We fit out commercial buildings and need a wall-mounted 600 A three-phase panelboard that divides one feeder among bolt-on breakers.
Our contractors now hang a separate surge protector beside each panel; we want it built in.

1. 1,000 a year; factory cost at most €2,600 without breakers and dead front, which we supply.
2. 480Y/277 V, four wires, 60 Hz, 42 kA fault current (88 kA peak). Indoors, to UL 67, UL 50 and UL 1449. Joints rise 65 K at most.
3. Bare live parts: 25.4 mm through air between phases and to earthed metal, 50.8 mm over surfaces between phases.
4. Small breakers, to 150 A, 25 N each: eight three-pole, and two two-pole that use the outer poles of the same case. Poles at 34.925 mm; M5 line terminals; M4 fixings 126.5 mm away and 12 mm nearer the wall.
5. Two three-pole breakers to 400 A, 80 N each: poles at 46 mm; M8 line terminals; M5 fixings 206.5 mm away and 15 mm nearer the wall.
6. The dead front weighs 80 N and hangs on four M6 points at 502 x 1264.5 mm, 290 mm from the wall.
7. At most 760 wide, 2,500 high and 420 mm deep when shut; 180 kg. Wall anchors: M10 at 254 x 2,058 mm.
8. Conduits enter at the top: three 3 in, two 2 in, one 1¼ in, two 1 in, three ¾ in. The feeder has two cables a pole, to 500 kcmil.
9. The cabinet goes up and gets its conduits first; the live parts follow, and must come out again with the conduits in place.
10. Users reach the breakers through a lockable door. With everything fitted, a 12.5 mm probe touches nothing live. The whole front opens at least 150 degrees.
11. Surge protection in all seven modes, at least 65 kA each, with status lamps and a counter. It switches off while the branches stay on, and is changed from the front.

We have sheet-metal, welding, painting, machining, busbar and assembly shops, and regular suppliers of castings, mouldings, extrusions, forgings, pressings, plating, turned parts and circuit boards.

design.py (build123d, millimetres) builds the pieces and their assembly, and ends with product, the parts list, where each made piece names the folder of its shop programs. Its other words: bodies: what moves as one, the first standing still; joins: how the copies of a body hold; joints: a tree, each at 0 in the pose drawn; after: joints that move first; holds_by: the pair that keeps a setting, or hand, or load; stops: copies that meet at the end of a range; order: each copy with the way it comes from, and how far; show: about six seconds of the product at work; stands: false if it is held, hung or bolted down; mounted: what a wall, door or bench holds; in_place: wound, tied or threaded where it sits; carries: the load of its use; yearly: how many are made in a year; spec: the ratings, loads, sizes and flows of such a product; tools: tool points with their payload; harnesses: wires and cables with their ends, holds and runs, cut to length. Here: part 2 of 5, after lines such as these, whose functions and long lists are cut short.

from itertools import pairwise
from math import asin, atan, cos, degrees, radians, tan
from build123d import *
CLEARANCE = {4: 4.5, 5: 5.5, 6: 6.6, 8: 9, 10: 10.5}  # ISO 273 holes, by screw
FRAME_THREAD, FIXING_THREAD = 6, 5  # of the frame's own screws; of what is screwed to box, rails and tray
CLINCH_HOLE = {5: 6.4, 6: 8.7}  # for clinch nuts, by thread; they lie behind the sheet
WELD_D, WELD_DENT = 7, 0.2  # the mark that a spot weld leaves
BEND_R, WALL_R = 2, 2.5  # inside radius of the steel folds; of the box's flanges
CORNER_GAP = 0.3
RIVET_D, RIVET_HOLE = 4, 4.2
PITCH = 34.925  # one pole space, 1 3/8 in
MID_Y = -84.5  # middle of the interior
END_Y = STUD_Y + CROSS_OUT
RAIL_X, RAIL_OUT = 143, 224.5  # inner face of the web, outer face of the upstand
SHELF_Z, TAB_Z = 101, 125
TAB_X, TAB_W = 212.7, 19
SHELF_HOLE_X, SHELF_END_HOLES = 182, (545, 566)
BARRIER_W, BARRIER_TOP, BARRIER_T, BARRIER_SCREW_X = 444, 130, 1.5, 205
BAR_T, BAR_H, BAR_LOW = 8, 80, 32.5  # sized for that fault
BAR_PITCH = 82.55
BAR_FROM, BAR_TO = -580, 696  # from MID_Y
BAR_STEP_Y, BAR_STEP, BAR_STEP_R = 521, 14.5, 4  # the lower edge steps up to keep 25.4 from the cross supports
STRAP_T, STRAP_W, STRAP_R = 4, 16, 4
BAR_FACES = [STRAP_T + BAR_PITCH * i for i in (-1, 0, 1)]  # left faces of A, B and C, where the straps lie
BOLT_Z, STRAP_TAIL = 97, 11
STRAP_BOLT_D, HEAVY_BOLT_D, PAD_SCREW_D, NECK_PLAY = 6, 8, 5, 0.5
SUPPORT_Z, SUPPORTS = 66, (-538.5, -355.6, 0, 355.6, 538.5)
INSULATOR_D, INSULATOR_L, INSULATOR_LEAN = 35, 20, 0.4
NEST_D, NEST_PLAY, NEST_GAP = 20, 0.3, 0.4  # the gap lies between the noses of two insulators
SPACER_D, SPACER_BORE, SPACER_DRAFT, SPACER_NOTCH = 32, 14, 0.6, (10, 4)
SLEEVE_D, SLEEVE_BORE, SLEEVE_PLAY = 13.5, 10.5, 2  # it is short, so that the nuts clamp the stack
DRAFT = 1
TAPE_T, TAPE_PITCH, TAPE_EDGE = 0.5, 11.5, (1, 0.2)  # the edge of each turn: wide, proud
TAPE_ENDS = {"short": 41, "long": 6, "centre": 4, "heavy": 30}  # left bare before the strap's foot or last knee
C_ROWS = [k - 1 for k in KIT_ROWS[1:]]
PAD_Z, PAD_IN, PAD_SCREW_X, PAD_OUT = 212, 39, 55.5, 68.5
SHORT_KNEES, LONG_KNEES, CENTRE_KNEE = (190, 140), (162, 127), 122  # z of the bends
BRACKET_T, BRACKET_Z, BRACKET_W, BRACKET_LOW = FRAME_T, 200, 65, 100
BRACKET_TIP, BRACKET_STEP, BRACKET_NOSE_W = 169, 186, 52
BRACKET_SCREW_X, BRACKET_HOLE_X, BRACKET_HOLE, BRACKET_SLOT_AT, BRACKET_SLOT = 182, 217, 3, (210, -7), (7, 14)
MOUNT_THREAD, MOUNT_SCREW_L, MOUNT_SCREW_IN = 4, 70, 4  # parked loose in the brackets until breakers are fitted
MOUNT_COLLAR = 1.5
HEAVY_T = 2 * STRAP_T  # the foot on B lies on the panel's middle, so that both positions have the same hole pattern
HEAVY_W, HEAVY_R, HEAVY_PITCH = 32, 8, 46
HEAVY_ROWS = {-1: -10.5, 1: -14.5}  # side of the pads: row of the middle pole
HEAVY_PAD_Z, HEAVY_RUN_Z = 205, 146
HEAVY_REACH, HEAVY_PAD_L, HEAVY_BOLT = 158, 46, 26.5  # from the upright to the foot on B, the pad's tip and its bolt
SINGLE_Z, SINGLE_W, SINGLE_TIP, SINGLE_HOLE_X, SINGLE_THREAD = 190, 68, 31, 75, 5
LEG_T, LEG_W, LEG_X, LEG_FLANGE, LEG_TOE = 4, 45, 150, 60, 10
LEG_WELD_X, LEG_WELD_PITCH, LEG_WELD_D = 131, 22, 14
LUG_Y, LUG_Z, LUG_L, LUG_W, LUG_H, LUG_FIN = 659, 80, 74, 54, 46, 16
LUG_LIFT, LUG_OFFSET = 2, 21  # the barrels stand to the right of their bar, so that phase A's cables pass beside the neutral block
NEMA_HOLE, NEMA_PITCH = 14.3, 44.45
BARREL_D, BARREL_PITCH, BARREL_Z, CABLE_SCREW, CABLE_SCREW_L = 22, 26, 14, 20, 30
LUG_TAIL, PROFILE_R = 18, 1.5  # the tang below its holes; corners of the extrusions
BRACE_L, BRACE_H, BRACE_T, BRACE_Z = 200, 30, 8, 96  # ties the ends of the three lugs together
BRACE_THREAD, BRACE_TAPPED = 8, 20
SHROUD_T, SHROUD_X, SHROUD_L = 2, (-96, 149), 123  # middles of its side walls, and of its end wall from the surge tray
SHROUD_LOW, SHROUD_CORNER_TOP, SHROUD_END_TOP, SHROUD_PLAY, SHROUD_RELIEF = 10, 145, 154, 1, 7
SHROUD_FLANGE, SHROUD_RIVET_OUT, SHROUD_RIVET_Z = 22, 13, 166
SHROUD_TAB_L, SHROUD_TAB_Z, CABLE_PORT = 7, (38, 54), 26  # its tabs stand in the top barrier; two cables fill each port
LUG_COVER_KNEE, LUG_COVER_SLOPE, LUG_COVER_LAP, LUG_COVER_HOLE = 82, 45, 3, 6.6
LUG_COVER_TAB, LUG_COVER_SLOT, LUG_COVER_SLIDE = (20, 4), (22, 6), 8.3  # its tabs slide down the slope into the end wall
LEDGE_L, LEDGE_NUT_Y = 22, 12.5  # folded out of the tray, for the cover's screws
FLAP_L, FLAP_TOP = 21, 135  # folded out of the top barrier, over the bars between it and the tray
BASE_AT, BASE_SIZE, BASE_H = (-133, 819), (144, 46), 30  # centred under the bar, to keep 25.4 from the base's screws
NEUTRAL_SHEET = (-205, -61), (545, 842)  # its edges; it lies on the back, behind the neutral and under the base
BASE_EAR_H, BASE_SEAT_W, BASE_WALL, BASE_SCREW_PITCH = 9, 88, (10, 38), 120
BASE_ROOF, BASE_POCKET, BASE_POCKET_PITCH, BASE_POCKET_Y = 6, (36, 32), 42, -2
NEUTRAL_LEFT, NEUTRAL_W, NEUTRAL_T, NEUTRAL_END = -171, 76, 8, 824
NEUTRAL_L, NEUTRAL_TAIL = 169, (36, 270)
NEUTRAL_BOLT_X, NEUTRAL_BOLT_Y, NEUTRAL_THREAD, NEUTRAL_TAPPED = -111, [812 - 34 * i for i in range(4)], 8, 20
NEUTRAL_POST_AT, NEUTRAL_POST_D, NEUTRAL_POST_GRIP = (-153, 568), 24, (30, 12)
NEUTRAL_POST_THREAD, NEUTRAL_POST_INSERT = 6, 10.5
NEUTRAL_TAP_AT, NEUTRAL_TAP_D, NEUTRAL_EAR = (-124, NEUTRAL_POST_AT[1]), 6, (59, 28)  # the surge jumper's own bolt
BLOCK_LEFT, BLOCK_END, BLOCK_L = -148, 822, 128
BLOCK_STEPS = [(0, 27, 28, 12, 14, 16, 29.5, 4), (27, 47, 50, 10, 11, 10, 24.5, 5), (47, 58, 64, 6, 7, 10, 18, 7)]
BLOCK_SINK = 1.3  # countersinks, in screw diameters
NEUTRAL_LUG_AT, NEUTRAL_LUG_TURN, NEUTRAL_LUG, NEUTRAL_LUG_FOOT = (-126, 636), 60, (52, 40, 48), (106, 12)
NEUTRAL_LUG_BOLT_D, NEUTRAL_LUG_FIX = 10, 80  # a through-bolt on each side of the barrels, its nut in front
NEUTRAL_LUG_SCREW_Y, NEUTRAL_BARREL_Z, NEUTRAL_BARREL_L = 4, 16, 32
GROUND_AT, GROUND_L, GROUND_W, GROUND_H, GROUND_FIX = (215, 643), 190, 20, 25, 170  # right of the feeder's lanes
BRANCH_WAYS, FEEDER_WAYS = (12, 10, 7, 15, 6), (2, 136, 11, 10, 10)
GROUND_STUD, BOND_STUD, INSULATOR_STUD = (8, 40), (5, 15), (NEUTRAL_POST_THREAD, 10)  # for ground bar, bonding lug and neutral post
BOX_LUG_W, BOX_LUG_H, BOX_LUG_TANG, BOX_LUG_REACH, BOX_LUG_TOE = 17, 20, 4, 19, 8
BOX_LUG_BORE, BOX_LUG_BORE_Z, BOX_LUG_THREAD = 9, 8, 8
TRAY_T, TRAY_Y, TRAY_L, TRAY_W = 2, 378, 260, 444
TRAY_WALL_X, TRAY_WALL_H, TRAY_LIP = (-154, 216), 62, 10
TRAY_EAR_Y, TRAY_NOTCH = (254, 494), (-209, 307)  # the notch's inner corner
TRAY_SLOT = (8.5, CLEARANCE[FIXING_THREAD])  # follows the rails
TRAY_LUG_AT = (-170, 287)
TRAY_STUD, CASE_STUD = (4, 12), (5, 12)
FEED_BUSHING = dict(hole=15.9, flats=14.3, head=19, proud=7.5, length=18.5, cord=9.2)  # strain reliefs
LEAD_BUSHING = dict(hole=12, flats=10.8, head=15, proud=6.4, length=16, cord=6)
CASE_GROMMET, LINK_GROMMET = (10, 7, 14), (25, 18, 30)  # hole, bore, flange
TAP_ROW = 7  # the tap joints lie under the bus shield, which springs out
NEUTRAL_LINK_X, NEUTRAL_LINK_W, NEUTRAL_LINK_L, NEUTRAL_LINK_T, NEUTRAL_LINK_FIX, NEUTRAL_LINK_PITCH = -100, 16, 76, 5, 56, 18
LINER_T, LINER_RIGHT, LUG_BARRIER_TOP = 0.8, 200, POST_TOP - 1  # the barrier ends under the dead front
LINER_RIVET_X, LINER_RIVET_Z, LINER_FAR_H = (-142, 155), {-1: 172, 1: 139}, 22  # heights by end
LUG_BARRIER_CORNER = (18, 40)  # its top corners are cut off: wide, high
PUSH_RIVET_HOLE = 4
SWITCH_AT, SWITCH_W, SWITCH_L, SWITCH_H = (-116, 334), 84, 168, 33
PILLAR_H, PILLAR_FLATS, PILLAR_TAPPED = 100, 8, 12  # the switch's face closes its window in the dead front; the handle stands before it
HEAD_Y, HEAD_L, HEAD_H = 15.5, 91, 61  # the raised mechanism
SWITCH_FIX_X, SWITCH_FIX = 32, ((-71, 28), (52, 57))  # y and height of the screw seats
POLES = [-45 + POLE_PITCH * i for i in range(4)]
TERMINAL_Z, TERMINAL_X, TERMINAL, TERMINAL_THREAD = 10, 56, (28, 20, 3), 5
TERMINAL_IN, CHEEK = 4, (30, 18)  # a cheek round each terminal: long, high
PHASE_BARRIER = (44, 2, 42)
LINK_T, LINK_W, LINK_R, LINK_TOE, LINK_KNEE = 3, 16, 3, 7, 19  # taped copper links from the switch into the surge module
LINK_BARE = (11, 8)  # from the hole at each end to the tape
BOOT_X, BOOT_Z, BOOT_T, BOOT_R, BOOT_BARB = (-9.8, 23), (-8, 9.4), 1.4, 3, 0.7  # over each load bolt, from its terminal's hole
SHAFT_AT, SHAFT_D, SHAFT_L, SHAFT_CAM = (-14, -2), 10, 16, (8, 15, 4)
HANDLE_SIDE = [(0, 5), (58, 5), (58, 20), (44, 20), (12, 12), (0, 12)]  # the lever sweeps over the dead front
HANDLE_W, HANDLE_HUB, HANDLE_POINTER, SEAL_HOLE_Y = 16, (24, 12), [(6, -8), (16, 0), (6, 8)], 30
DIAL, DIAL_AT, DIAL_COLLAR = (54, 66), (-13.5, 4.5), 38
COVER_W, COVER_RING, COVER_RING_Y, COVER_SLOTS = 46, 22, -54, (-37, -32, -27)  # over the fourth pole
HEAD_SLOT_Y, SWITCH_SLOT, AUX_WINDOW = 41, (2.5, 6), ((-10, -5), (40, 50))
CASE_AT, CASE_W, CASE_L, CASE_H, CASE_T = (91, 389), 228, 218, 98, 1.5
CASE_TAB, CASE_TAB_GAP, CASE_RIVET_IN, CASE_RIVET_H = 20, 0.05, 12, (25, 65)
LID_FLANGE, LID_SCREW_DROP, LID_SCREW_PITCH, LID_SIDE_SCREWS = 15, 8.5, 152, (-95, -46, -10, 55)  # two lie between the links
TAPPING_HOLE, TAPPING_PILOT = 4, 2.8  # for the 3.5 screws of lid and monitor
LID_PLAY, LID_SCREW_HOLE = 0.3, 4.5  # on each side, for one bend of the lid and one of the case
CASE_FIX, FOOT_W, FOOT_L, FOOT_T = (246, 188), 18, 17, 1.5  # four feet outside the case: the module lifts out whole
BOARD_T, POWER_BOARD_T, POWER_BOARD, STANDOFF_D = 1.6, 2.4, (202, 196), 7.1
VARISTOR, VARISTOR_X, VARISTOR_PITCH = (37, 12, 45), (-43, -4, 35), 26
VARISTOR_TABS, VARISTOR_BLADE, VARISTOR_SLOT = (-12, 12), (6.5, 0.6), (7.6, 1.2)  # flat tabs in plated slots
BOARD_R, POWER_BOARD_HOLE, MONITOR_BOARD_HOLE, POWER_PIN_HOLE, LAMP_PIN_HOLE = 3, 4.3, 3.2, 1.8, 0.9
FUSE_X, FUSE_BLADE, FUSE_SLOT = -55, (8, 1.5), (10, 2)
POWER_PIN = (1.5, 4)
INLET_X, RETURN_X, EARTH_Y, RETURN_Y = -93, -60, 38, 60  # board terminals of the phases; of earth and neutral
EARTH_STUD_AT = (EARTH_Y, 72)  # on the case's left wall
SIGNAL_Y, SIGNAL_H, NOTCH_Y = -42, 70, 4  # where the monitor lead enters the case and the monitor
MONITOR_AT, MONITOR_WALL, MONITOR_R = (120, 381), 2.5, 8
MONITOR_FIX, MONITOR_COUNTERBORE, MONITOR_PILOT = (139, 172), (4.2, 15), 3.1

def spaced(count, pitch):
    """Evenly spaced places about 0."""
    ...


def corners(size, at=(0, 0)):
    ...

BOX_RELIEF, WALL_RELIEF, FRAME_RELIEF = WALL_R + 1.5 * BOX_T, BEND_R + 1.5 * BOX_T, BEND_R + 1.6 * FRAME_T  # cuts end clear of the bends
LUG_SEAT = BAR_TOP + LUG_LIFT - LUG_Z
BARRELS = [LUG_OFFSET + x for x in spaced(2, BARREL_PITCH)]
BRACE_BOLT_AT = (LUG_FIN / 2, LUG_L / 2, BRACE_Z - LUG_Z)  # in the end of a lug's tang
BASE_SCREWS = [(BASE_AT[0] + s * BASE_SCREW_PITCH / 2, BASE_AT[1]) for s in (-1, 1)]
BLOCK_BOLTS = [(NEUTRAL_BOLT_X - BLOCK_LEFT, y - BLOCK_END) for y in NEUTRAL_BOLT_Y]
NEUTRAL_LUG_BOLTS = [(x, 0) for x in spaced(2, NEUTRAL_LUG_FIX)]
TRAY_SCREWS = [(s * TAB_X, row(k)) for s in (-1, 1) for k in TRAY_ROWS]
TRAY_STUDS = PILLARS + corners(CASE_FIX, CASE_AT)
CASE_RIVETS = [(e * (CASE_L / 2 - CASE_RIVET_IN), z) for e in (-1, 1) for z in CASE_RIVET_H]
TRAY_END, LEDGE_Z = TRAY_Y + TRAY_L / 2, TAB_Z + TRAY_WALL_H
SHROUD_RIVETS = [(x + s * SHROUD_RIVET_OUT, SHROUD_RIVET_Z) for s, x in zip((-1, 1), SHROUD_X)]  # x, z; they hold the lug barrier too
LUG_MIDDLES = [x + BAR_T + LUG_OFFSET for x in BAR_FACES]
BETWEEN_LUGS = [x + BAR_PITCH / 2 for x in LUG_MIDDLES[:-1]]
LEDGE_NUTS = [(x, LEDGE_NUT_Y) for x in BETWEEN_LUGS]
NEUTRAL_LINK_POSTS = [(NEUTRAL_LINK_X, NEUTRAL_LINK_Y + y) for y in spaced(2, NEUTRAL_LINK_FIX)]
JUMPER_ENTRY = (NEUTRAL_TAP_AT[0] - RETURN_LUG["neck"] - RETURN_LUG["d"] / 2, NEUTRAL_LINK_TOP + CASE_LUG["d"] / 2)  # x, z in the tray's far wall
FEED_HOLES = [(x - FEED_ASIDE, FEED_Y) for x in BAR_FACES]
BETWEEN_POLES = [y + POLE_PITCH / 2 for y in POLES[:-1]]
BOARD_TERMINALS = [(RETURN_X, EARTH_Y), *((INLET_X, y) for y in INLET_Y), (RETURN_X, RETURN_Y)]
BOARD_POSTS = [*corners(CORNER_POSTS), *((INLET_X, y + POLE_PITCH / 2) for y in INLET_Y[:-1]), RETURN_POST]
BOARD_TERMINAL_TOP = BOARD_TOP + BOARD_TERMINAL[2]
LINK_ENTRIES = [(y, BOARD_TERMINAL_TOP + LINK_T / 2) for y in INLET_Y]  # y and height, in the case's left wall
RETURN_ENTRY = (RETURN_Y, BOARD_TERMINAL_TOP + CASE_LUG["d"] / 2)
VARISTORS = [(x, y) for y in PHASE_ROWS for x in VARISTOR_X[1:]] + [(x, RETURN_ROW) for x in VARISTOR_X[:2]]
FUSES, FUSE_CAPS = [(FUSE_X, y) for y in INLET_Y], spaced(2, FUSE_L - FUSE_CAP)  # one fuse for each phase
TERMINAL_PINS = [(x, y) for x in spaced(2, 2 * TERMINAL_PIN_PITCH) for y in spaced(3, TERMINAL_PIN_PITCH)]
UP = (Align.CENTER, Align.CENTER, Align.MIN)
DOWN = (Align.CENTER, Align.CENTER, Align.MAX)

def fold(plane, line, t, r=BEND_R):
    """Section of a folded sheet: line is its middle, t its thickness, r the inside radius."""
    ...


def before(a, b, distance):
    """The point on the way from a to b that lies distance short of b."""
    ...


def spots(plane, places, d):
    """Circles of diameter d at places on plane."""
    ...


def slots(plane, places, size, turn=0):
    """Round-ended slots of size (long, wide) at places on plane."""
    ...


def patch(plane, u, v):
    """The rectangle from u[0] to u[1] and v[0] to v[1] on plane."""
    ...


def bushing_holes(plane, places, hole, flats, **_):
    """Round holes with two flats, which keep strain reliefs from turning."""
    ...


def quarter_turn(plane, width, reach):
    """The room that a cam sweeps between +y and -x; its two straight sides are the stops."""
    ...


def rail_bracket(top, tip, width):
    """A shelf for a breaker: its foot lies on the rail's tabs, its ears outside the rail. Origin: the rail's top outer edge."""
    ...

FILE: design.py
def make_twin_bracket():
    deck = Plane(origin=(-RAIL_OUT, 0, BRACKET_Z - TAB_Z))
    pair = (-PITCH / 2, PITCH / 2)
    with BuildPart() as bracket:
        add(rail_bracket(BRACKET_Z, BRACKET_STEP, BRACKET_W))
        extrude(patch(deck, (BRACKET_TIP, BRACKET_STEP), (-BRACKET_NOSE_W / 2, BRACKET_NOSE_W / 2)), -BRACKET_T)
        extrude(spots(deck, [(BRACKET_SCREW_X, y) for y in pair], MOUNT_THREAD + BRACKET_T), -BRACKET_T - MOUNT_COLLAR)
        with BuildSketch(deck):
            with Locations(*[(BRACKET_SCREW_X, y) for y in pair]):
                Circle(MOUNT_THREAD / 2)
            with Locations(*[(BRACKET_HOLE_X, y) for y in pair]):
                Circle(BRACKET_HOLE / 2)
            with Locations((BRACKET_SCREW_X, 0), BRACKET_SLOT_AT):
                RectangleRounded(*BRACKET_SLOT, 1)
        extrude(amount=-BRACKET_T - MOUNT_COLLAR, mode=Mode.SUBTRACT)
        extrude(spots(Plane.XY, [(TAB_X - RAIL_OUT, y) for y in pair], CLEARANCE[FIXING_THREAD]), BRACKET_T, mode=Mode.SUBTRACT)
    return bracket.part


def make_single_bracket():
    deck = Plane(origin=(-RAIL_OUT, 0, SINGLE_Z - TAB_Z))
    with BuildPart() as bracket:
        add(rail_bracket(SINGLE_Z, SINGLE_TIP, SINGLE_W))
        extrude(spots(deck, [(SINGLE_HOLE_X, s * HEAVY_PITCH / 2) for s in (-1, 1)], CLINCH_HOLE[SINGLE_THREAD]), -BRACKET_T, mode=Mode.SUBTRACT)
        extrude(spots(Plane.XY, [(TAB_X - RAIL_OUT, 0)], CLEARANCE[FIXING_THREAD]), BRACKET_T, mode=Mode.SUBTRACT)
        extrude(spots(deck, [(LEG_WELD_X, y) for y in spaced(2, LEG_WELD_PITCH)], LEG_WELD_D), -WELD_DENT, mode=Mode.SUBTRACT)
    return bracket.part


def make_bracket_leg():
    """Spot-welded under the single bracket. Origin: its screw hole, on the rail's shelf."""
    t, x, high = LEG_T / 2, LEG_X - SHELF_HOLE_X, SINGLE_Z - BRACKET_T - SHELF_Z
    with BuildPart() as leg:
        extrude(fold(Plane.XZ, [(LEG_TOE, t), (x, t), (x, high - t), (x - LEG_FLANGE, high - t)], LEG_T, LEG_T), LEG_W / 2, both=True)
        Hole(CLEARANCE[FIXING_THREAD] / 2)
    return leg.part


# ================================================================ bus
def make_phase_bar():
    """Origin: the lower edge of its left face, at the middle of the interior."""
    heavy = [k * PITCH + i * HEAVY_PITCH for k in HEAVY_ROWS.values() for i in (-1, 0, 1)]
    with BuildPart() as bar:
        with BuildSketch(Plane.YZ) as outline:
            Rectangle(2 * BAR_STEP_Y, BAR_H, align=(Align.CENTER, Align.MIN))
            with Locations((BAR_FROM, BAR_STEP)):
                Rectangle(BAR_TO - BAR_FROM, BAR_H - BAR_STEP, align=Align.MIN)
            fillet(outline.vertices().filter_by_position(Axis.X, -BAR_STEP_Y - 1, BAR_STEP_Y + 1), BAR_STEP_R)
            with Locations(*[(y, SUPPORT_Z - BAR_LOW) for y in SUPPORTS]):
                Circle(NEST_D / 2, mode=Mode.SUBTRACT)
            with Locations(*[(k * PITCH, BOLT_Z - BAR_LOW) for k in range(min(C_ROWS), TAP_ROW + 1)]):
                Rectangle(STRAP_BOLT_D + NECK_PLAY, STRAP_BOLT_D + NECK_PLAY, mode=Mode.SUBTRACT)  # necks of DIN 603 carriage bolts
            with Locations(*[(y, BOLT_Z - BAR_LOW) for y in heavy]):
                Rectangle(HEAVY_BOLT_D + NECK_PLAY, HEAVY_BOLT_D + NECK_PLAY, mode=Mode.SUBTRACT)
            with Locations(*[(LUG_Y + s * NEMA_PITCH / 2, LUG_Z - BAR_LOW) for s in (-1, 1)]):
                Circle(NEMA_HOLE / 2, mode=Mode.SUBTRACT)  # NEMA two-hole pad
        extrude(amount=BAR_T)
    return bar.part


def make_bus_insulator():
    """Its nose nests in the bar's hole. Origin: on the face that bears on the bar."""
    nose, bore, lean = (BAR_T - NEST_GAP) / 2, SPACER_BORE / 2, INSULATOR_LEAN
    with BuildPart() as insulator:
        with BuildSketch(Plane.XZ):
            Polygon((bore, -nose), (NEST_D / 2 - NEST_PLAY, -nose), ((NEST_D - NEST_PLAY) / 2, 0), (INSULATOR_D / 2, 0),
                    (INSULATOR_D / 2 - lean, INSULATOR_L), (bore + lean, INSULATOR_L), align=None)
        revolve(axis=Axis.Z)
    return insulator.part


def tube(d, bore, length):
    with BuildPart() as piece:
        Cylinder(d / 2, length, align=UP)
        Hole(bore / 2)
    return piece.part


def spacer_body(length):
    with BuildPart() as body:
        Cone(SPACER_D / 2, SPACER_D / 2 - length * tan(radians(SPACER_DRAFT)), length, align=UP)
    return body.part


def spacer(length):
    with BuildPart() as piece:
        add(spacer_body(length))
        Cone(SPACER_BORE / 2 + length * tan(radians(SPACER_DRAFT)), SPACER_BORE / 2, length, align=UP, mode=Mode.SUBTRACT)
    return piece.part


def end_spacer(length):
    """Notched across the end that bears on the rail."""
    with BuildPart() as piece:
        add(spacer(length))
        with BuildSketch(Plane.YZ):
            Trapezoid(*SPACER_NOTCH, 87, align=(Align.CENTER, Align.MIN))
        extrude(amount=SPACER_D, both=True, mode=Mode.SUBTRACT)
    return piece.part


def make_left_spacer():
    return end_spacer(RAIL_X + BAR_FACES[0] - INSULATOR_L)


def make_middle_spacer():
    return spacer(BAR_PITCH - BAR_T - 2 * INSULATOR_L)


def make_right_spacer():
    return end_spacer(RAIL_X - BAR_FACES[2] - BAR_T - INSULATOR_L)


def make_bolt_sleeve():
    return tube(SLEEVE_D, SLEEVE_BORE, 2 * RAIL_X - SLEEVE_PLAY)


def twin_line(*knees):
    """Middle line of a twin strap from pad to foot. Origin: on the panel's middle, level with the bolt."""
    pad = PAD_Z - STRAP_T / 2
    line = [(PAD_OUT, pad), (PAD_IN, pad), *knees, (knees[-1][0], BOLT_Z - STRAP_TAIL)]
    return [(x, z - BOLT_Z) for x, z in line]


SHORT_LINE = twin_line((PAD_IN, SHORT_KNEES[0]), (BAR_PITCH + STRAP_T / 2, SHORT_KNEES[1]))
LONG_LINE = twin_line((PAD_IN, LONG_KNEES[0]), (STRAP_T / 2 - BAR_PITCH, LONG_KNEES[1]))
CENTRE_LINE = twin_line((STRAP_T / 2, CENTRE_KNEE))
PAD_BARE = PAD_IN + STRAP_R + STRAP_T / 2 + TAPE_T  # where the tape ends


def twin_strap(line):
    with BuildPart() as strap:
        extrude(fold(Plane.XZ, line, STRAP_T, STRAP_R), STRAP_W / 2, both=True)
        extrude(spots(Plane.XY.offset(PAD_Z - BOLT_Z), [(PAD_SCREW_X, 0)], PAD_SCREW_D), -STRAP_T, mode=Mode.SUBTRACT)  # tapped
        extrude(spots(Plane.YZ.offset(line[-1][0]), [(0, 0)], CLEARANCE[STRAP_BOLT_D]), STRAP_T, both=True, mode=Mode.SUBTRACT)
    return strap.part


def make_short_strap():
    return twin_strap(SHORT_LINE)


def make_long_strap():
    return twin_strap(LONG_LINE)


def make_centre_strap():
    return twin_strap(CENTRE_LINE)


def tape(line, t=STRAP_T, width=STRAP_W, r=STRAP_R):
    """Half-lapped insulating tape round a strap, along line. Its turns are drawn on the longest run only"""
    a, b = max(pairwise(Vector(x, 0, z) for x, z, *_ in line), key=lambda run: (run[1] - run[0]).length)
    turns, slant = int(((b - a).length - 2 * (r + t)) / TAPE_PITCH) + 1, degrees(atan(TAPE_PITCH / (2 * (width + t))))
    edge, over = TAPE_EDGE[0], 2 * (TAPE_T + TAPE_EDGE[1])
    with BuildPart() as wrap:
        extrude(fold(Plane.XZ, line, t + 2 * TAPE_T, r - TAPE_T), width / 2 + TAPE_T, both=True)
        with Locations(Plane((a + b) / 2, b - a, (b - a).cross(Vector(0, 1, 0)))), GridLocations(TAPE_PITCH, 0, turns, 1):
            Box(edge, (width + over) / cos(radians(slant)), t + over, rotation=(0, 0, -slant))
        extrude(fold(Plane.XZ, line, t, r), width / 2, both=True, mode=Mode.SUBTRACT)
    return wrap.part


def make_short_tape():
    return tape([(PAD_BARE, SHORT_LINE[0][1]), *SHORT_LINE[1:-1], before(*SHORT_LINE[-2:], TAPE_ENDS["short"])])


def make_long_tape():
    return tape([(PAD_BARE, LONG_LINE[0][1]), *LONG_LINE[1:3], before(*LONG_LINE[2:4], TAPE_ENDS["long"])])


def make_centre_tape():
    return tape([(PAD_BARE + 1, CENTRE_LINE[0][1]), CENTRE_LINE[1], before(*CENTRE_LINE[1:3], TAPE_ENDS["centre"])])


def make_pad_tape():
    """Covers an unused pad. Origin: the middle of the pad's tip."""
    bare = PAD_OUT - PAD_BARE - 1
    with BuildPart() as wrap:
        with Locations((TAPE_T, 0, 0)):
            Box(bare + TAPE_T, STRAP_W + 2 * TAPE_T, STRAP_T + 2 * TAPE_T, align=(Align.MAX, Align.CENTER, Align.CENTER))
        Box(bare, STRAP_W, STRAP_T, align=(Align.MAX, Align.CENTER, Align.CENTER), mode=Mode.SUBTRACT)
    return wrap.part


def heavy_line(bars):
    """Middle line of a heavy strap that is bars (-1, 0 or 1) bar pitches longer than that of B. Origin: its foot's hole."""
    x, pad, run = HEAVY_REACH + bars * BAR_PITCH, HEAVY_PAD_Z - HEAVY_T / 2 - BOLT_Z, HEAVY_RUN_Z - HEAVY_T / 2 - BOLT_Z
    return [(x - HEAVY_PAD_L, pad), (x, pad), (x, run), (0, run), (0, -STRAP_TAIL)]


def heavy_strap(bars):
    line = heavy_line(bars)
    with BuildPart() as strap:
        extrude(fold(Plane.XZ, line, HEAVY_T, HEAVY_R), HEAVY_W / 2, both=True)
        tapped = spots(Plane.XY.offset(HEAVY_PAD_Z - BOLT_Z), [(line[1][0] - HEAVY_BOLT, 0)], HEAVY_BOLT_D)
        extrude(tapped, -HEAVY_T, mode=Mode.SUBTRACT)
        extrude(spots(Plane.YZ, [(0, 0)], CLEARANCE[HEAVY_BOLT_D]), HEAVY_T, both=True, mode=Mode.SUBTRACT)
    return strap.part


def heavy_tape(bars):
    line = heavy_line(bars)
    start, stop = before(*line[:2], HEAVY_R + HEAVY_T / 2 + TAPE_T), before(*line[-2:], TAPE_ENDS["heavy"])
    return tape([start, *line[1:-1], stop], HEAVY_T, HEAVY_W, HEAVY_R)


def make_short_heavy_strap():
    return heavy_strap(-1)


def make_middle_heavy_strap():
    return heavy_strap(0)


def make_long_heavy_strap():
    return heavy_strap(1)


def make_main_lug():
    """Two barrels for cables of 2/0 AWG to 500 kcmil. Origin: between the holes of its NEMA two-hole tang, on the bar"""
    with BuildPart() as lug:
        with BuildSketch(Plane.XZ) as profile:
            with Locations((LUG_OFFSET, LUG_SEAT)):
                Rectangle(LUG_W, LUG_H, align=(Align.CENTER, Align.MIN))
            with Locations((0, LUG_SEAT)):
                Rectangle(LUG_FIN, LUG_SEAT + LUG_TAIL, align=(Align.MIN, Align.MAX))
            fillet(profile.vertices(), PROFILE_R)
        extrude(amount=LUG_L / 2, both=True)
        extrude(spots(Plane.XZ, [(x, LUG_SEAT + BARREL_Z) for x in BARRELS], BARREL_D), LUG_L, both=True, mode=Mode.SUBTRACT)
        with Locations(*[(x, 0, LUG_SEAT + LUG_H) for x in BARRELS]):
            Hole(CABLE_SCREW / 2, LUG_H - BARREL_Z)  # M20
        extrude(spots(Plane.YZ, [(-NEMA_PITCH / 2, 0), (NEMA_PITCH / 2, 0)], NEMA_HOLE), LUG_FIN, mode=Mode.SUBTRACT)
        with Locations(Plane(BRACE_BOLT_AT, z_dir=(0, 1, 0))):
            Hole(BRACE_THREAD / 2, BRACE_TAPPED)
    return lug.part


def make_lug_brace():
    """The fault forces of the three phases cancel in it. Origin: its middle hole, on the face that lies on the lugs"""
    with BuildPart() as brace:
        with BuildSketch():
            Rectangle(BRACE_L, BRACE_H)
            with GridLocations(BAR_PITCH, 0, 3, 1):
                Circle(CLEARANCE[BRACE_THREAD] / 2, mode=Mode.SUBTRACT)
        extrude(amount=BRACE_T)
    return brace.part


def make_lug_shroud():
    """Walls round the main lugs, down to the back. Origin: on the tray's far wall, level with its ledge"""
    t, (left, right) = SHROUD_T / 2, SHROUD_X
    side, end_wall = (plane.shift_origin((0, 0, -LEDGE_Z)) for plane in (Plane.YZ, Plane.XZ))
    heel, corner = MID_Y + END_Y + BARRIER_T + SHROUD_PLAY - TRAY_END, SHROUD_L - SHROUD_RELIEF
    foot = LEDGE_Z - (corner - LUG_COVER_KNEE) * tan(radians(LUG_COVER_SLOPE))
    with BuildPart() as shroud:
        line = [(left - SHROUD_FLANGE, t), (left, t), (left, SHROUD_L), (right, SHROUD_L), (right, t), (right + SHROUD_FLANGE, t)]
        extrude(fold(Plane.XY, line, SHROUD_T), LEDGE_Z - SHROUD_LOW, dir=(0, 0, -1))
        with BuildSketch(side):  # the slope under the cover; steps over the tray's liner and the top barrier
            Polygon((LUG_COVER_KNEE, LEDGE_Z), (corner, foot), (corner, SHROUD_CORNER_TOP), (SHROUD_L + t, SHROUD_CORNER_TOP),
                    (SHROUD_L + t, LEDGE_Z), align=None)
            Rectangle(SHROUD_RELIEF, TAB_Z + LINER_FAR_H + SHROUD_PLAY, align=Align.MIN)
            Rectangle(heel, FLAP_TOP + SHROUD_PLAY, align=Align.MIN)
        extrude(amount=TRAY_W / 2, both=True, mode=Mode.SUBTRACT)
        for x in SHROUD_X:
            extrude(patch(side.offset(x), (heel - SHROUD_TAB_L, heel), SHROUD_TAB_Z), t, both=True)
        crest = patch(end_wall.offset(-SHROUD_L), (left + SHROUD_RELIEF, right - SHROUD_RELIEF), (SHROUD_CORNER_TOP, SHROUD_END_TOP))
        extrude(crest, t, both=True)
        with BuildSketch(end_wall.offset(-SHROUD_L)):
            with Locations(*[(x, LUG_Z + LUG_SEAT + BARREL_Z) for x in LUG_MIDDLES]):
                SlotCenterToCenter(BARREL_PITCH, CABLE_PORT)
            with Locations(*[(x, LEDGE_Z + cover_line(SHROUD_L)[-1][1]) for x in BETWEEN_LUGS]):
                Rectangle(*LUG_COVER_SLOT)
        extrude(amount=t, both=True, mode=Mode.SUBTRACT)
        extrude(spots(end_wall, SHROUD_RIVETS, PUSH_RIVET_HOLE), -SHROUD_T, mode=Mode.SUBTRACT)
    return shroud.part


def cover_line(reach):
    """Middle line of the lug cover, from the tray's ledge out to reach."""
    t = SHROUD_T / 2
    knee = LUG_COVER_KNEE + t * tan(radians(LUG_COVER_SLOPE / 2)) + SHROUD_PLAY / 2
    return [(BEND_R + TRAY_T, t), (knee, t), (reach, t - (reach - knee) * tan(radians(LUG_COVER_SLOPE)))]


def make_lug_cover():
    """Comes off to the front with the feeder in place. Origin: the shroud's"""
    (left, right), (tab_w, tab_l) = SHROUD_X, LUG_COVER_TAB
    with BuildPart() as cover:
        roof = fold(Plane.YZ.offset((left + right) / 2), cover_line(SHROUD_L - SHROUD_T - SHROUD_PLAY), SHROUD_T)
        extrude(roof, (right - left) / 2 + LUG_COVER_LAP, both=True)
        for x in BETWEEN_LUGS:
            extrude(fold(Plane.YZ.offset(x), cover_line(SHROUD_L + tab_l), SHROUD_T), tab_w / 2, both=True)
        extrude(spots(Plane.XY, LEDGE_NUTS, LUG_COVER_HOLE), SHROUD_T, mode=Mode.SUBTRACT)
    return cover.part


# ================================================================ neutral and earth
def make_neutral_base():
    bolt = (NEUTRAL_BOLT_X - BASE_AT[0], NEUTRAL_BOLT_Y[0] - BASE_AT[1])
    wall, high = BASE_WALL
    w, l = (v / 2 for v in BASE_SIZE)
    with BuildPart() as base:
        extrude(patch(Plane.XY, (-w, w), (-l, l)), BASE_EAR_H, taper=DRAFT)
        extrude(patch(Plane.XY, (-BASE_SEAT_W / 2, BASE_SEAT_W / 2), (-l, l)), BASE_H, taper=DRAFT)
        extrude(patch(Plane.XY, (-w, w), (l - wall, l)), high, taper=DRAFT)
        with BuildSketch():  # cored from below; the bolt's head lies in one pocket
            with Locations((0, BASE_POCKET_Y)), GridLocations(BASE_POCKET_PITCH, 0, 2, 1):
                RectangleRounded(*BASE_POCKET, 3)
        extrude(amount=BASE_H - BASE_ROOF, taper=DRAFT, mode=Mode.SUBTRACT)
        extrude(spots(Plane.XY.offset(BASE_H - BASE_ROOF), [bolt], CLEARANCE[NEUTRAL_THREAD]), BASE_ROOF, taper=-DRAFT, mode=Mode.SUBTRACT)
        ears = spots(Plane.XY, [(x, 0) for x in spaced(2, BASE_SCREW_PITCH)], CLEARANCE[FIXING_THREAD])
        extrude(ears, BASE_EAR_H, taper=-DRAFT, mode=Mode.SUBTRACT)
        extrude(patch(Plane.XY, (-2 * w, 2 * w), (-2 * l, 2 * l)), LINER_T, mode=Mode.SUBTRACT)  # the sheet lies beneath
    return base.part


def make_neutral_sheet():
    """Insulates the back from the neutral; the base clamps it. Origin: the back's"""
    with BuildPart() as sheet:
        extrude(patch(Plane.XY, *NEUTRAL_SHEET), LINER_T)
        for places, d in ((BASE_SCREWS, CLEARANCE[FIXING_THREAD]), ([NEUTRAL_POST_AT], NEUTRAL_POST_D + 2)):
            extrude(spots(Plane.XY, places, d), LINER_T, mode=Mode.SUBTRACT)
    return sheet.part


def make_neutral_bar():
    """Origin: its top left corner, underside."""
    tail_w, tail_l = NEUTRAL_TAIL
    panel = Pos(-NEUTRAL_LEFT, -NEUTRAL_END)
    pad = panel * Pos(*NEUTRAL_LUG_AT) * Rot(0, 0, NEUTRAL_LUG_TURN)
    with BuildPart() as bar:
        with BuildSketch() as outline:
            Rectangle(NEUTRAL_W, NEUTRAL_L, align=(Align.MIN, Align.MAX))
            Rectangle(tail_w, tail_l, align=(Align.MIN, Align.MAX))
            with Locations((0, -tail_l)):
                Rectangle(*NEUTRAL_EAR, align=Align.MIN)
            with Locations(pad):
                Rectangle(NEUTRAL_LUG_FOOT[0], NEUTRAL_LUG[1])
            fillet(outline.vertices(), 2)
            with Locations(pad), Locations(*NEUTRAL_LUG_BOLTS):  # necks of DIN 603 carriage bolts
                Rectangle(NEUTRAL_LUG_BOLT_D + NECK_PLAY, NEUTRAL_LUG_BOLT_D + NECK_PLAY, mode=Mode.SUBTRACT)
            with Locations(panel), Locations(NEUTRAL_TAP_AT):
                Rectangle(NEUTRAL_TAP_D + NECK_PLAY, NEUTRAL_TAP_D + NECK_PLAY, mode=Mode.SUBTRACT)
        extrude(amount=NEUTRAL_T)
        for places, d in (([(NEUTRAL_BOLT_X, y) for y in NEUTRAL_BOLT_Y], NEUTRAL_THREAD), ([NEUTRAL_POST_AT], NEUTRAL_POST_THREAD)):
            with Locations(panel), Locations(*places):
                Hole(CLEARANCE[d] / 2)
    return bar.part


def block_ways(step):
    """Mouths of the screw holes in one step of the neutral block."""
    left, right, high, _, _, first, pitch, count = step
    return [((left + right) / 2, -first - i * pitch, high) for i in range(count)]


def way_drop(step):
    """From the top of a step down to the axis of its wires."""
    _, _, _, screw, bore, *_ = step
    return screw + bore / 2


def make_neutral_block():
    """A stepped extrusion; wires enter each step from the left. Origin: its top left corner, underside."""
    with BuildPart() as block:
        with BuildSketch(Plane.XZ) as profile:
            for left, right, high, *_ in BLOCK_STEPS:
                with Locations((left, 0)):
                    Rectangle(right - left, high, align=Align.MIN)
            fillet(profile.vertices(), PROFILE_R / 2)
        extrude(amount=BLOCK_L)
        for step in BLOCK_STEPS:
            left, right, high, screw, bore, *_ = step
            wires = [(y, high - way_drop(step)) for _, y, _ in block_ways(step)]
            extrude(spots(Plane.YZ.offset(left), wires, bore), right - left, mode=Mode.SUBTRACT)
            with Locations(*block_ways(step)):
                CounterSinkHole(screw / 2, BLOCK_SINK * screw / 2, way_drop(step), 90)
        with Locations(*BLOCK_BOLTS):
            Hole(NEUTRAL_THREAD / 2, NEUTRAL_TAPPED)
    return block.part


def make_neutral_lug():
    """Two barrels for the feeder's neutral, open toward +y, between two bolted feet"""
    wide, long, high = NEUTRAL_LUG
    barrels = [(x, NEUTRAL_BARREL_Z) for x in spaced(2, BARREL_PITCH)]
    with BuildPart() as lug:
        with BuildSketch(Plane.XZ):
            Rectangle(wide, high, align=(Align.CENTER, Align.MIN))
            Rectangle(*NEUTRAL_LUG_FOOT, align=(Align.CENTER, Align.MIN))
        extrude(amount=long / 2, both=True)
        extrude(spots(Plane.XZ.offset(-long / 2), barrels, BARREL_D), NEUTRAL_BARREL_L, mode=Mode.SUBTRACT)
        with Locations(Plane.XZ.offset(NEUTRAL_BARREL_L - long / 2)), Locations(*barrels):
            Cone(BARREL_D / 2, 0, 4, align=UP, mode=Mode.SUBTRACT)  # the drill's point
        with Locations(*[(x, NEUTRAL_LUG_SCREW_Y, high) for x, _ in barrels]):
            Hole(CABLE_SCREW / 2, high - NEUTRAL_BARREL_Z)  # M20
        with Locations(*NEUTRAL_LUG_BOLTS):
            Hole(CLEARANCE[NEUTRAL_LUG_BOLT_D] / 2)
    return lug.part


def make_neutral_insulator():
    """Busbar post with an M6 insert at each end"""
    across, high = NEUTRAL_POST_GRIP
    with BuildPart() as post:
        Cylinder(NEUTRAL_POST_D / 2, BASE_H, align=UP)
        with BuildSketch(Plane.XY.offset((BASE_H - high) / 2)):
            RegularPolygon(across / 2, 8)
        extrude(amount=high)
        with Locations((0, 0, 0), (0, 0, BASE_H)):
            Hole(NEUTRAL_POST_THREAD / 2, NEUTRAL_POST_INSERT)
    return post.part


def make_ground_bar():
    """Joins the branch earths to the feeder's, and is bonded to the box on two studs"""
    with BuildPart() as bar:
        Box(GROUND_L, GROUND_W, GROUND_H, align=UP)
        for count, pitch, bore, z, screw in (BRANCH_WAYS, FEEDER_WAYS):
            extrude(spots(Plane.XZ, [(x, z) for x in spaced(count, pitch)], bore), GROUND_W, both=True, mode=Mode.SUBTRACT)
            with Locations((0, 0, GROUND_H)), GridLocations(pitch, 0, count, 1):
                Hole(screw / 2, GROUND_H - z)
        with GridLocations(GROUND_FIX, 0, 2, 1):
            Hole(CLEARANCE[GROUND_STUD[0]] / 2)
    return bar.part


def make_box_lug():
    """Origin: under the hole of its tang; the wire enters from -x."""
    with BuildPart() as lug:
        extrude(patch(Plane.XY, (-BOX_LUG_REACH, BOX_LUG_TOE), (-BOX_LUG_W / 2, BOX_LUG_W / 2)), BOX_LUG_TANG)
        Hole(CLEARANCE[FIXING_THREAD] / 2)
        with Locations((-BOX_LUG_REACH, 0, 0)):
            Box(BOX_LUG_W, BOX_LUG_W, BOX_LUG_H, align=UP)
        extrude(spots(Plane.YZ.offset(-BOX_LUG_REACH), [(0, BOX_LUG_BORE_Z)], BOX_LUG_BORE), BOX_LUG_W / 2, both=True, mode=Mode.SUBTRACT)
        with Locations((-BOX_LUG_REACH, 0, BOX_LUG_H)):
            Hole(BOX_LUG_THREAD / 2, BOX_LUG_H - BOX_LUG_BORE_Z)
    return lug.part

# ================================================================ surge assembly
def make_surge_tray():
    """Origin: on its underside, midway between the rails and between its walls."""
    t, y, (left, right) = TRAY_T / 2, (TRAY_L - TRAY_T) / 2, TRAY_WALL_X
    floor, wall = Plane(origin=(0, -TRAY_Y, 0)), Plane.XZ.shift_origin((0, 0, -TAB_Z))
    with BuildPart() as tray:
        line = [(TRAY_LIP - TRAY_L / 2, TRAY_WALL_H - t), (-y, TRAY_WALL_H - t), (-y, t), (y, t), (y, TRAY_WALL_H - WALL_RELIEF)]
        extrude(fold(Plane.YZ.offset((left + right) / 2), line, TRAY_T), (right - left) / 2, both=True)
        ledge = [line[-1], (y, TRAY_WALL_H - t), (TRAY_L / 2 + LEDGE_L, TRAY_WALL_H - t)]
        extrude(fold(Plane.YZ.offset(sum(SHROUD_X) / 2), ledge, TRAY_T), (SHROUD_X[1] - SHROUD_X[0]) / 2 - SHROUD_T, both=True)
        nuts = spots(Plane(origin=(0, TRAY_L / 2, TRAY_WALL_H)), LEDGE_NUTS, CLINCH_HOLE[FIXING_THREAD])
        extrude(nuts, -TRAY_T, mode=Mode.SUBTRACT)
        extrude(patch(floor, (-TRAY_W / 2, TRAY_W / 2), TRAY_EAR_Y), TRAY_T)
        extrude(patch(floor, (-TRAY_W / 2, TRAY_NOTCH[0]), (TRAY_EAR_Y[0], TRAY_NOTCH[1])), TRAY_T, mode=Mode.SUBTRACT)
        for places, d in ((TRAY_STUDS, TRAY_STUD[0]), (NEUTRAL_LINK_POSTS, INSULATOR_STUD[0]), ([TRAY_LUG_AT], CLINCH_HOLE[FIXING_THREAD])):
            extrude(spots(floor, places, d), TRAY_T, mode=Mode.SUBTRACT)
        extrude(slots(floor, TRAY_SCREWS, TRAY_SLOT), TRAY_T, mode=Mode.SUBTRACT)
        extrude(bushing_holes(floor, FEED_HOLES, **FEED_BUSHING), TRAY_T, mode=Mode.SUBTRACT)
        for e, z in LINER_RIVET_Z.items():
            extrude(spots(Plane.XZ, [(x, z - TAB_Z) for x in LINER_RIVET_X], PUSH_RIVET_HOLE), -e * TRAY_L, mode=Mode.SUBTRACT)
        extrude(spots(wall, SHROUD_RIVETS, PUSH_RIVET_HOLE), -TRAY_L, mode=Mode.SUBTRACT)
        extrude(bushing_holes(wall, [JUMPER_ENTRY], **LEAD_BUSHING), -TRAY_L, mode=Mode.SUBTRACT)
    return tray.part


def make_tray_liner():
    """One insulating sheet, folded under the tray and up both its walls. Origin: the tray's."""
    t, y, (left, right) = LINER_T / 2, (TRAY_L + LINER_T) / 2, TRAY_WALL_X
    with BuildPart() as liner:
        line = [(-y, TRAY_WALL_H - TRAY_T), (-y, -t), (y, -t), (y, LINER_FAR_H)]
        extrude(fold(Plane.YZ.offset((left + right) / 2), line, LINER_T), (right - left) / 2, both=True)
        extrude(patch(Plane.XZ, (LINER_RIGHT, right), (-LINER_T, WALL_RELIEF)), TRAY_L, both=True, mode=Mode.SUBTRACT)  # clears the rail
        extrude(spots(Plane(origin=(0, -TRAY_Y, 0)), FEED_HOLES, FEED_BUSHING["head"]), -LINER_T, mode=Mode.SUBTRACT)
        for e, z in LINER_RIVET_Z.items():
            extrude(spots(Plane.XZ, [(x, z - TAB_Z) for x in LINER_RIVET_X], PUSH_RIVET_HOLE), -e * TRAY_L, mode=Mode.SUBTRACT)
    return liner.part


def make_lug_barrier():
    """Stands on the tray's far wall, before the main lugs. Origin: on that wall, level with the tray's underside."""
    wall, (left, right), (wide, high) = Plane.XZ.shift_origin((0, 0, -TAB_Z)), TRAY_WALL_X, LUG_BARRIER_CORNER
    low, top = TAB_Z + LINER_FAR_H, LUG_BARRIER_TOP
    with BuildPart() as barrier:
        with BuildSketch(wall):
            Polygon((left, low), (right, low), (right, top - high), (right - wide, top), (left + wide, top), (left, top - high), align=None)
        extrude(amount=LINER_T)
        for places, d in ((SHROUD_RIVETS, PUSH_RIVET_HOLE), ([JUMPER_ENTRY], LEAD_BUSHING["head"])):
            extrude(spots(wall, places, d), LINER_T, mode=Mode.SUBTRACT)
    return barrier.part


def make_neutral_link():
    """The surge module's neutral terminal: a screw for its lead and one for the jumper, between two fixings"""
    with BuildPart() as link:
        Box(NEUTRAL_LINK_W, NEUTRAL_LINK_L, NEUTRAL_LINK_T, align=DOWN)
        for pitch, d in ((NEUTRAL_LINK_FIX, CLEARANCE[NEUTRAL_POST_THREAD]), (NEUTRAL_LINK_PITCH, TERMINAL_THREAD)):
            with GridLocations(0, pitch, 1, 2):
                Hole(d / 2)
    return link.part


def make_disconnect_body():
    long, wide, thick = TERMINAL
    with BuildPart() as body:
        Box(SWITCH_W, SWITCH_L, SWITCH_H, align=UP)
        with Locations((0, HEAD_Y, 0)):
            Box(SWITCH_W, HEAD_L, HEAD_H, align=UP)
        chamfer(body.edges().group_by(Axis.Z)[-1], 1.5)
        with Locations((*DIAL_AT, HEAD_H)):  # dial plate, and the collar round the shaft
            Box(*DIAL, 0.4, align=UP)
        with Locations((*SHAFT_AT, HEAD_H)):
            Cylinder(DIAL_COLLAR / 2, 0.8, align=UP)
        extrude(patch(Plane.XY.offset(SWITCH_H), (-COVER_W / 2, COVER_W / 2), (-SWITCH_L / 2, HEAD_Y - HEAD_L / 2)), 1.5)  # cover of the fourth pole
        with BuildSketch(Plane((0, COVER_RING_Y, SWITCH_H))):  # its dimples, and the vents beside it
            with PolarLocations(COVER_RING / 2, 8, 22.5):
                Circle(1)
            with Locations(*[(x, 0) for x in COVER_SLOTS]):
                Rectangle(*SWITCH_SLOT)
        extrude(amount=2, both=True, mode=Mode.SUBTRACT)
        with Locations(*[(x, HEAD_SLOT_Y, HEAD_H) for x in COVER_SLOTS]):
            Box(*SWITCH_SLOT, 2, align=DOWN, mode=Mode.SUBTRACT)
        with Locations(*[(0, y) for y in POLES]):
            Box(SWITCH_W + 2 * TERMINAL_IN, *CHEEK, align=UP)
        extrude(patch(Plane.XZ.offset(HEAD_L / 2 - HEAD_Y), *AUX_WINDOW), -6, mode=Mode.SUBTRACT)  # window for an auxiliary contact
        for side in (-1, 1):
            with Locations(*[(side * SWITCH_W / 2, y, TERMINAL_Z) for y in POLES]):
                Box(2 * TERMINAL_IN, wide, thick, align=DOWN, mode=Mode.SUBTRACT)
            with Locations(*[(side * SWITCH_W / 2, y, 0) for y in BETWEEN_POLES]):
                Box(2 * TERMINAL_IN, *PHASE_BARRIER[1:], align=UP, mode=Mode.SUBTRACT)
            with Locations(*[(side * SWITCH_FIX_X, y, z) for y, z in SWITCH_FIX]):
                Hole(CLEARANCE[4] / 2)
                Cylinder(5, HEAD_H, align=UP, mode=Mode.SUBTRACT)
        with Locations((*SHAFT_AT, HEAD_H)):
            Hole(SHAFT_D / 2 + 0.05, SHAFT_L)
        cam_w, cam_l, cam_t = SHAFT_CAM
        extrude(quarter_turn(Plane((*SHAFT_AT, HEAD_H - SHAFT_L), x_dir=(0, -1, 0)), cam_w, cam_l + 1), cam_t + 0.1, mode=Mode.SUBTRACT)
    return body.part


def make_disconnect_handle():
    with BuildPart() as handle:
        with BuildSketch(Plane.YZ):
            Polygon(*HANDLE_SIDE, align=None)
        extrude(amount=HANDLE_W / 2, both=True)
        fillet(handle.edges().filter_by(Axis.X).group_by(Axis.Z)[-1], 2)
        with BuildSketch(Plane.XY.offset(1)):  # hub and pointer
            Circle(HANDLE_HUB[0] / 2)
            Polygon(*HANDLE_POINTER, align=None)
        extrude(amount=HANDLE_HUB[1])
        with Locations((0, SEAL_HOLE_Y)):
            Hole(2)  # for a seal
        with Locations((0, 0, -SHAFT_L)):
            Cylinder(SHAFT_D / 2, SHAFT_L + 1, align=UP)
            Box(*SHAFT_CAM, align=(Align.CENTER, Align.MIN, Align.MIN))
    return handle.part


def make_disconnect_terminal():
    """Origin: on top of its tapped hole; the switch lies toward -x."""
    long, wide, thick = TERMINAL
    root = SWITCH_W / 2 - TERMINAL_IN - TERMINAL_X
    with BuildPart() as terminal:
        extrude(patch(Plane.XY, (root, root + long), (-wide / 2, wide / 2)), -thick)
        Hole(TERMINAL_THREAD / 2)
    return terminal.part


def make_phase_barrier():
    with BuildPart() as barrier:
        Box(*PHASE_BARRIER, align=(Align.MIN, Align.CENTER, Align.MIN))
        fillet(barrier.edges().filter_by(Axis.Y).group_by(Axis.X)[-1], 3)
    return barrier.part


LINK_REACH = CASE_AT[0] + INLET_X - SWITCH_AT[0] - TERMINAL_X
LINK_LOW = BOARD_TERMINAL_TOP + LINK_T / 2 - PILLAR_H - TERMINAL_Z
LINK_LINE = [(-LINK_TOE, LINK_T / 2), (LINK_KNEE, LINK_T / 2), (LINK_KNEE, LINK_LOW), (LINK_REACH + LINK_TOE, LINK_LOW)]


def make_load_link():
    """From a load terminal of the disconnect down to the varistor board. Origin: under its upper hole."""
    with BuildPart() as link:
        extrude(fold(Plane.XZ, LINK_LINE, LINK_T, LINK_R), LINK_W / 2, both=True)
        with Locations((0, 0), (LINK_REACH, 0)):
            Hole(CLEARANCE[TERMINAL_THREAD] / 2)
    return link.part


def make_link_tape():
    return tape([(LINK_BARE[0], LINK_T / 2), *LINK_LINE[1:3], (LINK_REACH - LINK_BARE[1], LINK_LOW)], LINK_T, LINK_W, LINK_R)


def make_terminal_boot():
    """Covers a load bolt; its barbs snap under the terminal's edges. Origin: the terminal's."""
    (root, tip), (low, top), inner, under = BOOT_X, BOOT_Z, TERMINAL[1] / 2, -TERMINAL[2]
    with BuildPart() as boot:
        extrude(patch(Plane.XZ, BOOT_X, BOOT_Z), inner + BOOT_T, both=True)
        fillet(boot.edges().filter_by(lambda e: e.center().X > root + 1 and e.center().Z > low + 1), BOOT_R)
        offset(amount=-BOOT_T, openings=[boot.faces().sort_by(axis)[0] for axis in (Axis.X, Axis.Z)])
        with BuildSketch(Plane.YZ):
            Polygon((inner, low), (inner, under), (inner - BOOT_BARB, under), align=None)
            mirror(about=Plane.YZ)
        extrude(amount=LINK_TOE, both=True)
    return boot.part


def lid_screw_holes(top, d):
    """The holes in the end walls and in the side walls, for a lid whose face lies at top."""
    z = top - LID_SCREW_DROP
    return spots(Plane.XZ, [(x, z) for x in spaced(2, LID_SCREW_PITCH)], d), spots(Plane.YZ, [(y, z) for y in LID_SIDE_SCREWS], d)


def make_surge_case():
    """Tabs on its end walls are riveted inside its side walls."""
    t, x, y = CASE_T / 2, (CASE_W - CASE_T) / 2, (CASE_L - CASE_T) / 2
    tab_x, tab_y, tab_low = x - CASE_T - CASE_TAB_GAP, CASE_L / 2 - CASE_TAB, WALL_RELIEF + CASE_T
    with BuildPart() as case:
        extrude(fold(Plane.XZ, [(-x, CASE_H), (-x, t), (x, t), (x, CASE_H)], CASE_T), CASE_L / 2 - WALL_RELIEF, both=True)
        extrude(fold(Plane.YZ, [(-y, CASE_H), (-y, t), (y, t), (y, CASE_H)], CASE_T), CASE_W / 2 - CASE_T - WALL_RELIEF, both=True)
        for s in (-1, 1):
            extrude(patch(Plane.YZ.offset(s * x), (-CASE_L / 2, CASE_L / 2), (WALL_RELIEF, CASE_H)), t, both=True)
            tabs = [(-tab_x, s * tab_y), (-tab_x, s * y), (tab_x, s * y), (tab_x, s * tab_y)]
            extrude(fold(Plane.XY.offset(tab_low), tabs, CASE_T), CASE_H - LID_FLANGE - CASE_T - tab_low, dir=(0, 0, 1))
            reach = tab_x + t - CORNER_GAP
            extrude(patch(Plane.XZ.offset(s * y), (-reach, reach), (CASE_H - LID_FLANGE, CASE_H)), t, both=True)  # closes the corners above the tabs
        extrude(spots(Plane.XY, BOARD_POSTS, STANDOFF_D), CASE_T, mode=Mode.SUBTRACT)
        extrude(spots(Plane.YZ, LINK_ENTRIES, LINK_GROMMET[0] + 0.2), -CASE_W, mode=Mode.SUBTRACT)
        extrude(bushing_holes(Plane.YZ, [RETURN_ENTRY], **LEAD_BUSHING), -CASE_W, mode=Mode.SUBTRACT)
        extrude(spots(Plane.YZ, [EARTH_STUD_AT], CASE_STUD[0]), -CASE_W, mode=Mode.SUBTRACT)
        extrude(spots(Plane.YZ, [(SIGNAL_Y, SIGNAL_H)], CASE_GROMMET[0] + 0.2), CASE_W, mode=Mode.SUBTRACT)
        for holes in (spots(Plane.YZ, CASE_RIVETS, RIVET_HOLE), *lid_screw_holes(CASE_H, LID_SCREW_HOLE)):
            extrude(holes, CASE_W, both=True, mode=Mode.SUBTRACT)
    return case.part


def make_case_foot():
    """Spot-welded to a side wall of the case. Origin: under its hole"""
    t, wall = FOOT_T / 2, (CASE_W - CASE_FIX[0]) / 2
    with BuildPart() as foot:
        extrude(fold(Plane.XZ, [(wall + t, FOOT_L), (wall + t, t), (wall + FOOT_L, t)], FOOT_T, FOOT_T), FOOT_W / 2, both=True)
        Hole(CLEARANCE[TRAY_STUD[0]] / 2)
    return foot.part


def make_surge_lid():
    """Its four flanges lie inside the case. Origin: the middle of its top face."""
    t, x, y = CASE_T / 2, CASE_W / 2 - 1.5 * CASE_T - LID_PLAY, CASE_L / 2 - 1.5 * CASE_T - LID_PLAY
    inset = CASE_T / 2 + BEND_R + CORNER_GAP
    with BuildPart() as lid:
        extrude(fold(Plane.YZ, [(-y, -LID_FLANGE), (-y, -t), (y, -t), (y, -LID_FLANGE)], CASE_T), x - inset, both=True)
        extrude(fold(Plane.XZ, [(-x, -LID_FLANGE), (-x, -t), (x, -t), (x, -LID_FLANGE)], CASE_T), y - inset, both=True)
        for pilots in lid_screw_holes(0, TAPPING_PILOT):
            extrude(pilots, CASE_W, both=True, mode=Mode.SUBTRACT)
        with Locations(*corners(MONITOR_FIX, (MONITOR_AT[0] - CASE_AT[0], MONITOR_AT[1] - CASE_AT[1]))):
            Hole(TAPPING_HOLE / 2)
    return lid.part


def make_varistor_board():
    with BuildPart() as board:
        with BuildSketch():
            RectangleRounded(*POWER_BOARD, BOARD_R)
            with Locations(*BOARD_POSTS):
                Circle(POWER_BOARD_HOLE / 2, mode=Mode.SUBTRACT)
            with Locations(*VARISTORS):
                Circle(POWER_PIN_HOLE / 2, mode=Mode.SUBTRACT)
            with Locations(*[(x + tab, y) for x, y in VARISTORS for tab in VARISTOR_TABS]):
                SlotOverall(*VARISTOR_SLOT, mode=Mode.SUBTRACT)
            with Locations(*[(x + cap, y) for x, y in FUSES for cap in FUSE_CAPS]):
                SlotOverall(*FUSE_SLOT, mode=Mode.SUBTRACT)
            with Locations(*BOARD_TERMINALS), Locations(*TERMINAL_PINS):
                Circle(POWER_PIN_HOLE / 2, mode=Mode.SUBTRACT)
        extrude(amount=POWER_BOARD_T)
    return board.part


def make_varistor():
    with BuildPart() as varistor:
        Box(*VARISTOR, align=UP)
        fillet(varistor.edges().filter_by(Axis.Y).group_by(Axis.Z)[-1], 5)
        Cylinder(POWER_PIN[0] / 2, POWER_PIN[1], align=DOWN)  # monitor pin
        with Locations(*[(x, 0) for x in VARISTOR_TABS]):
            Box(*VARISTOR_BLADE, POWER_PIN[1], align=DOWN)
    return varistor.part
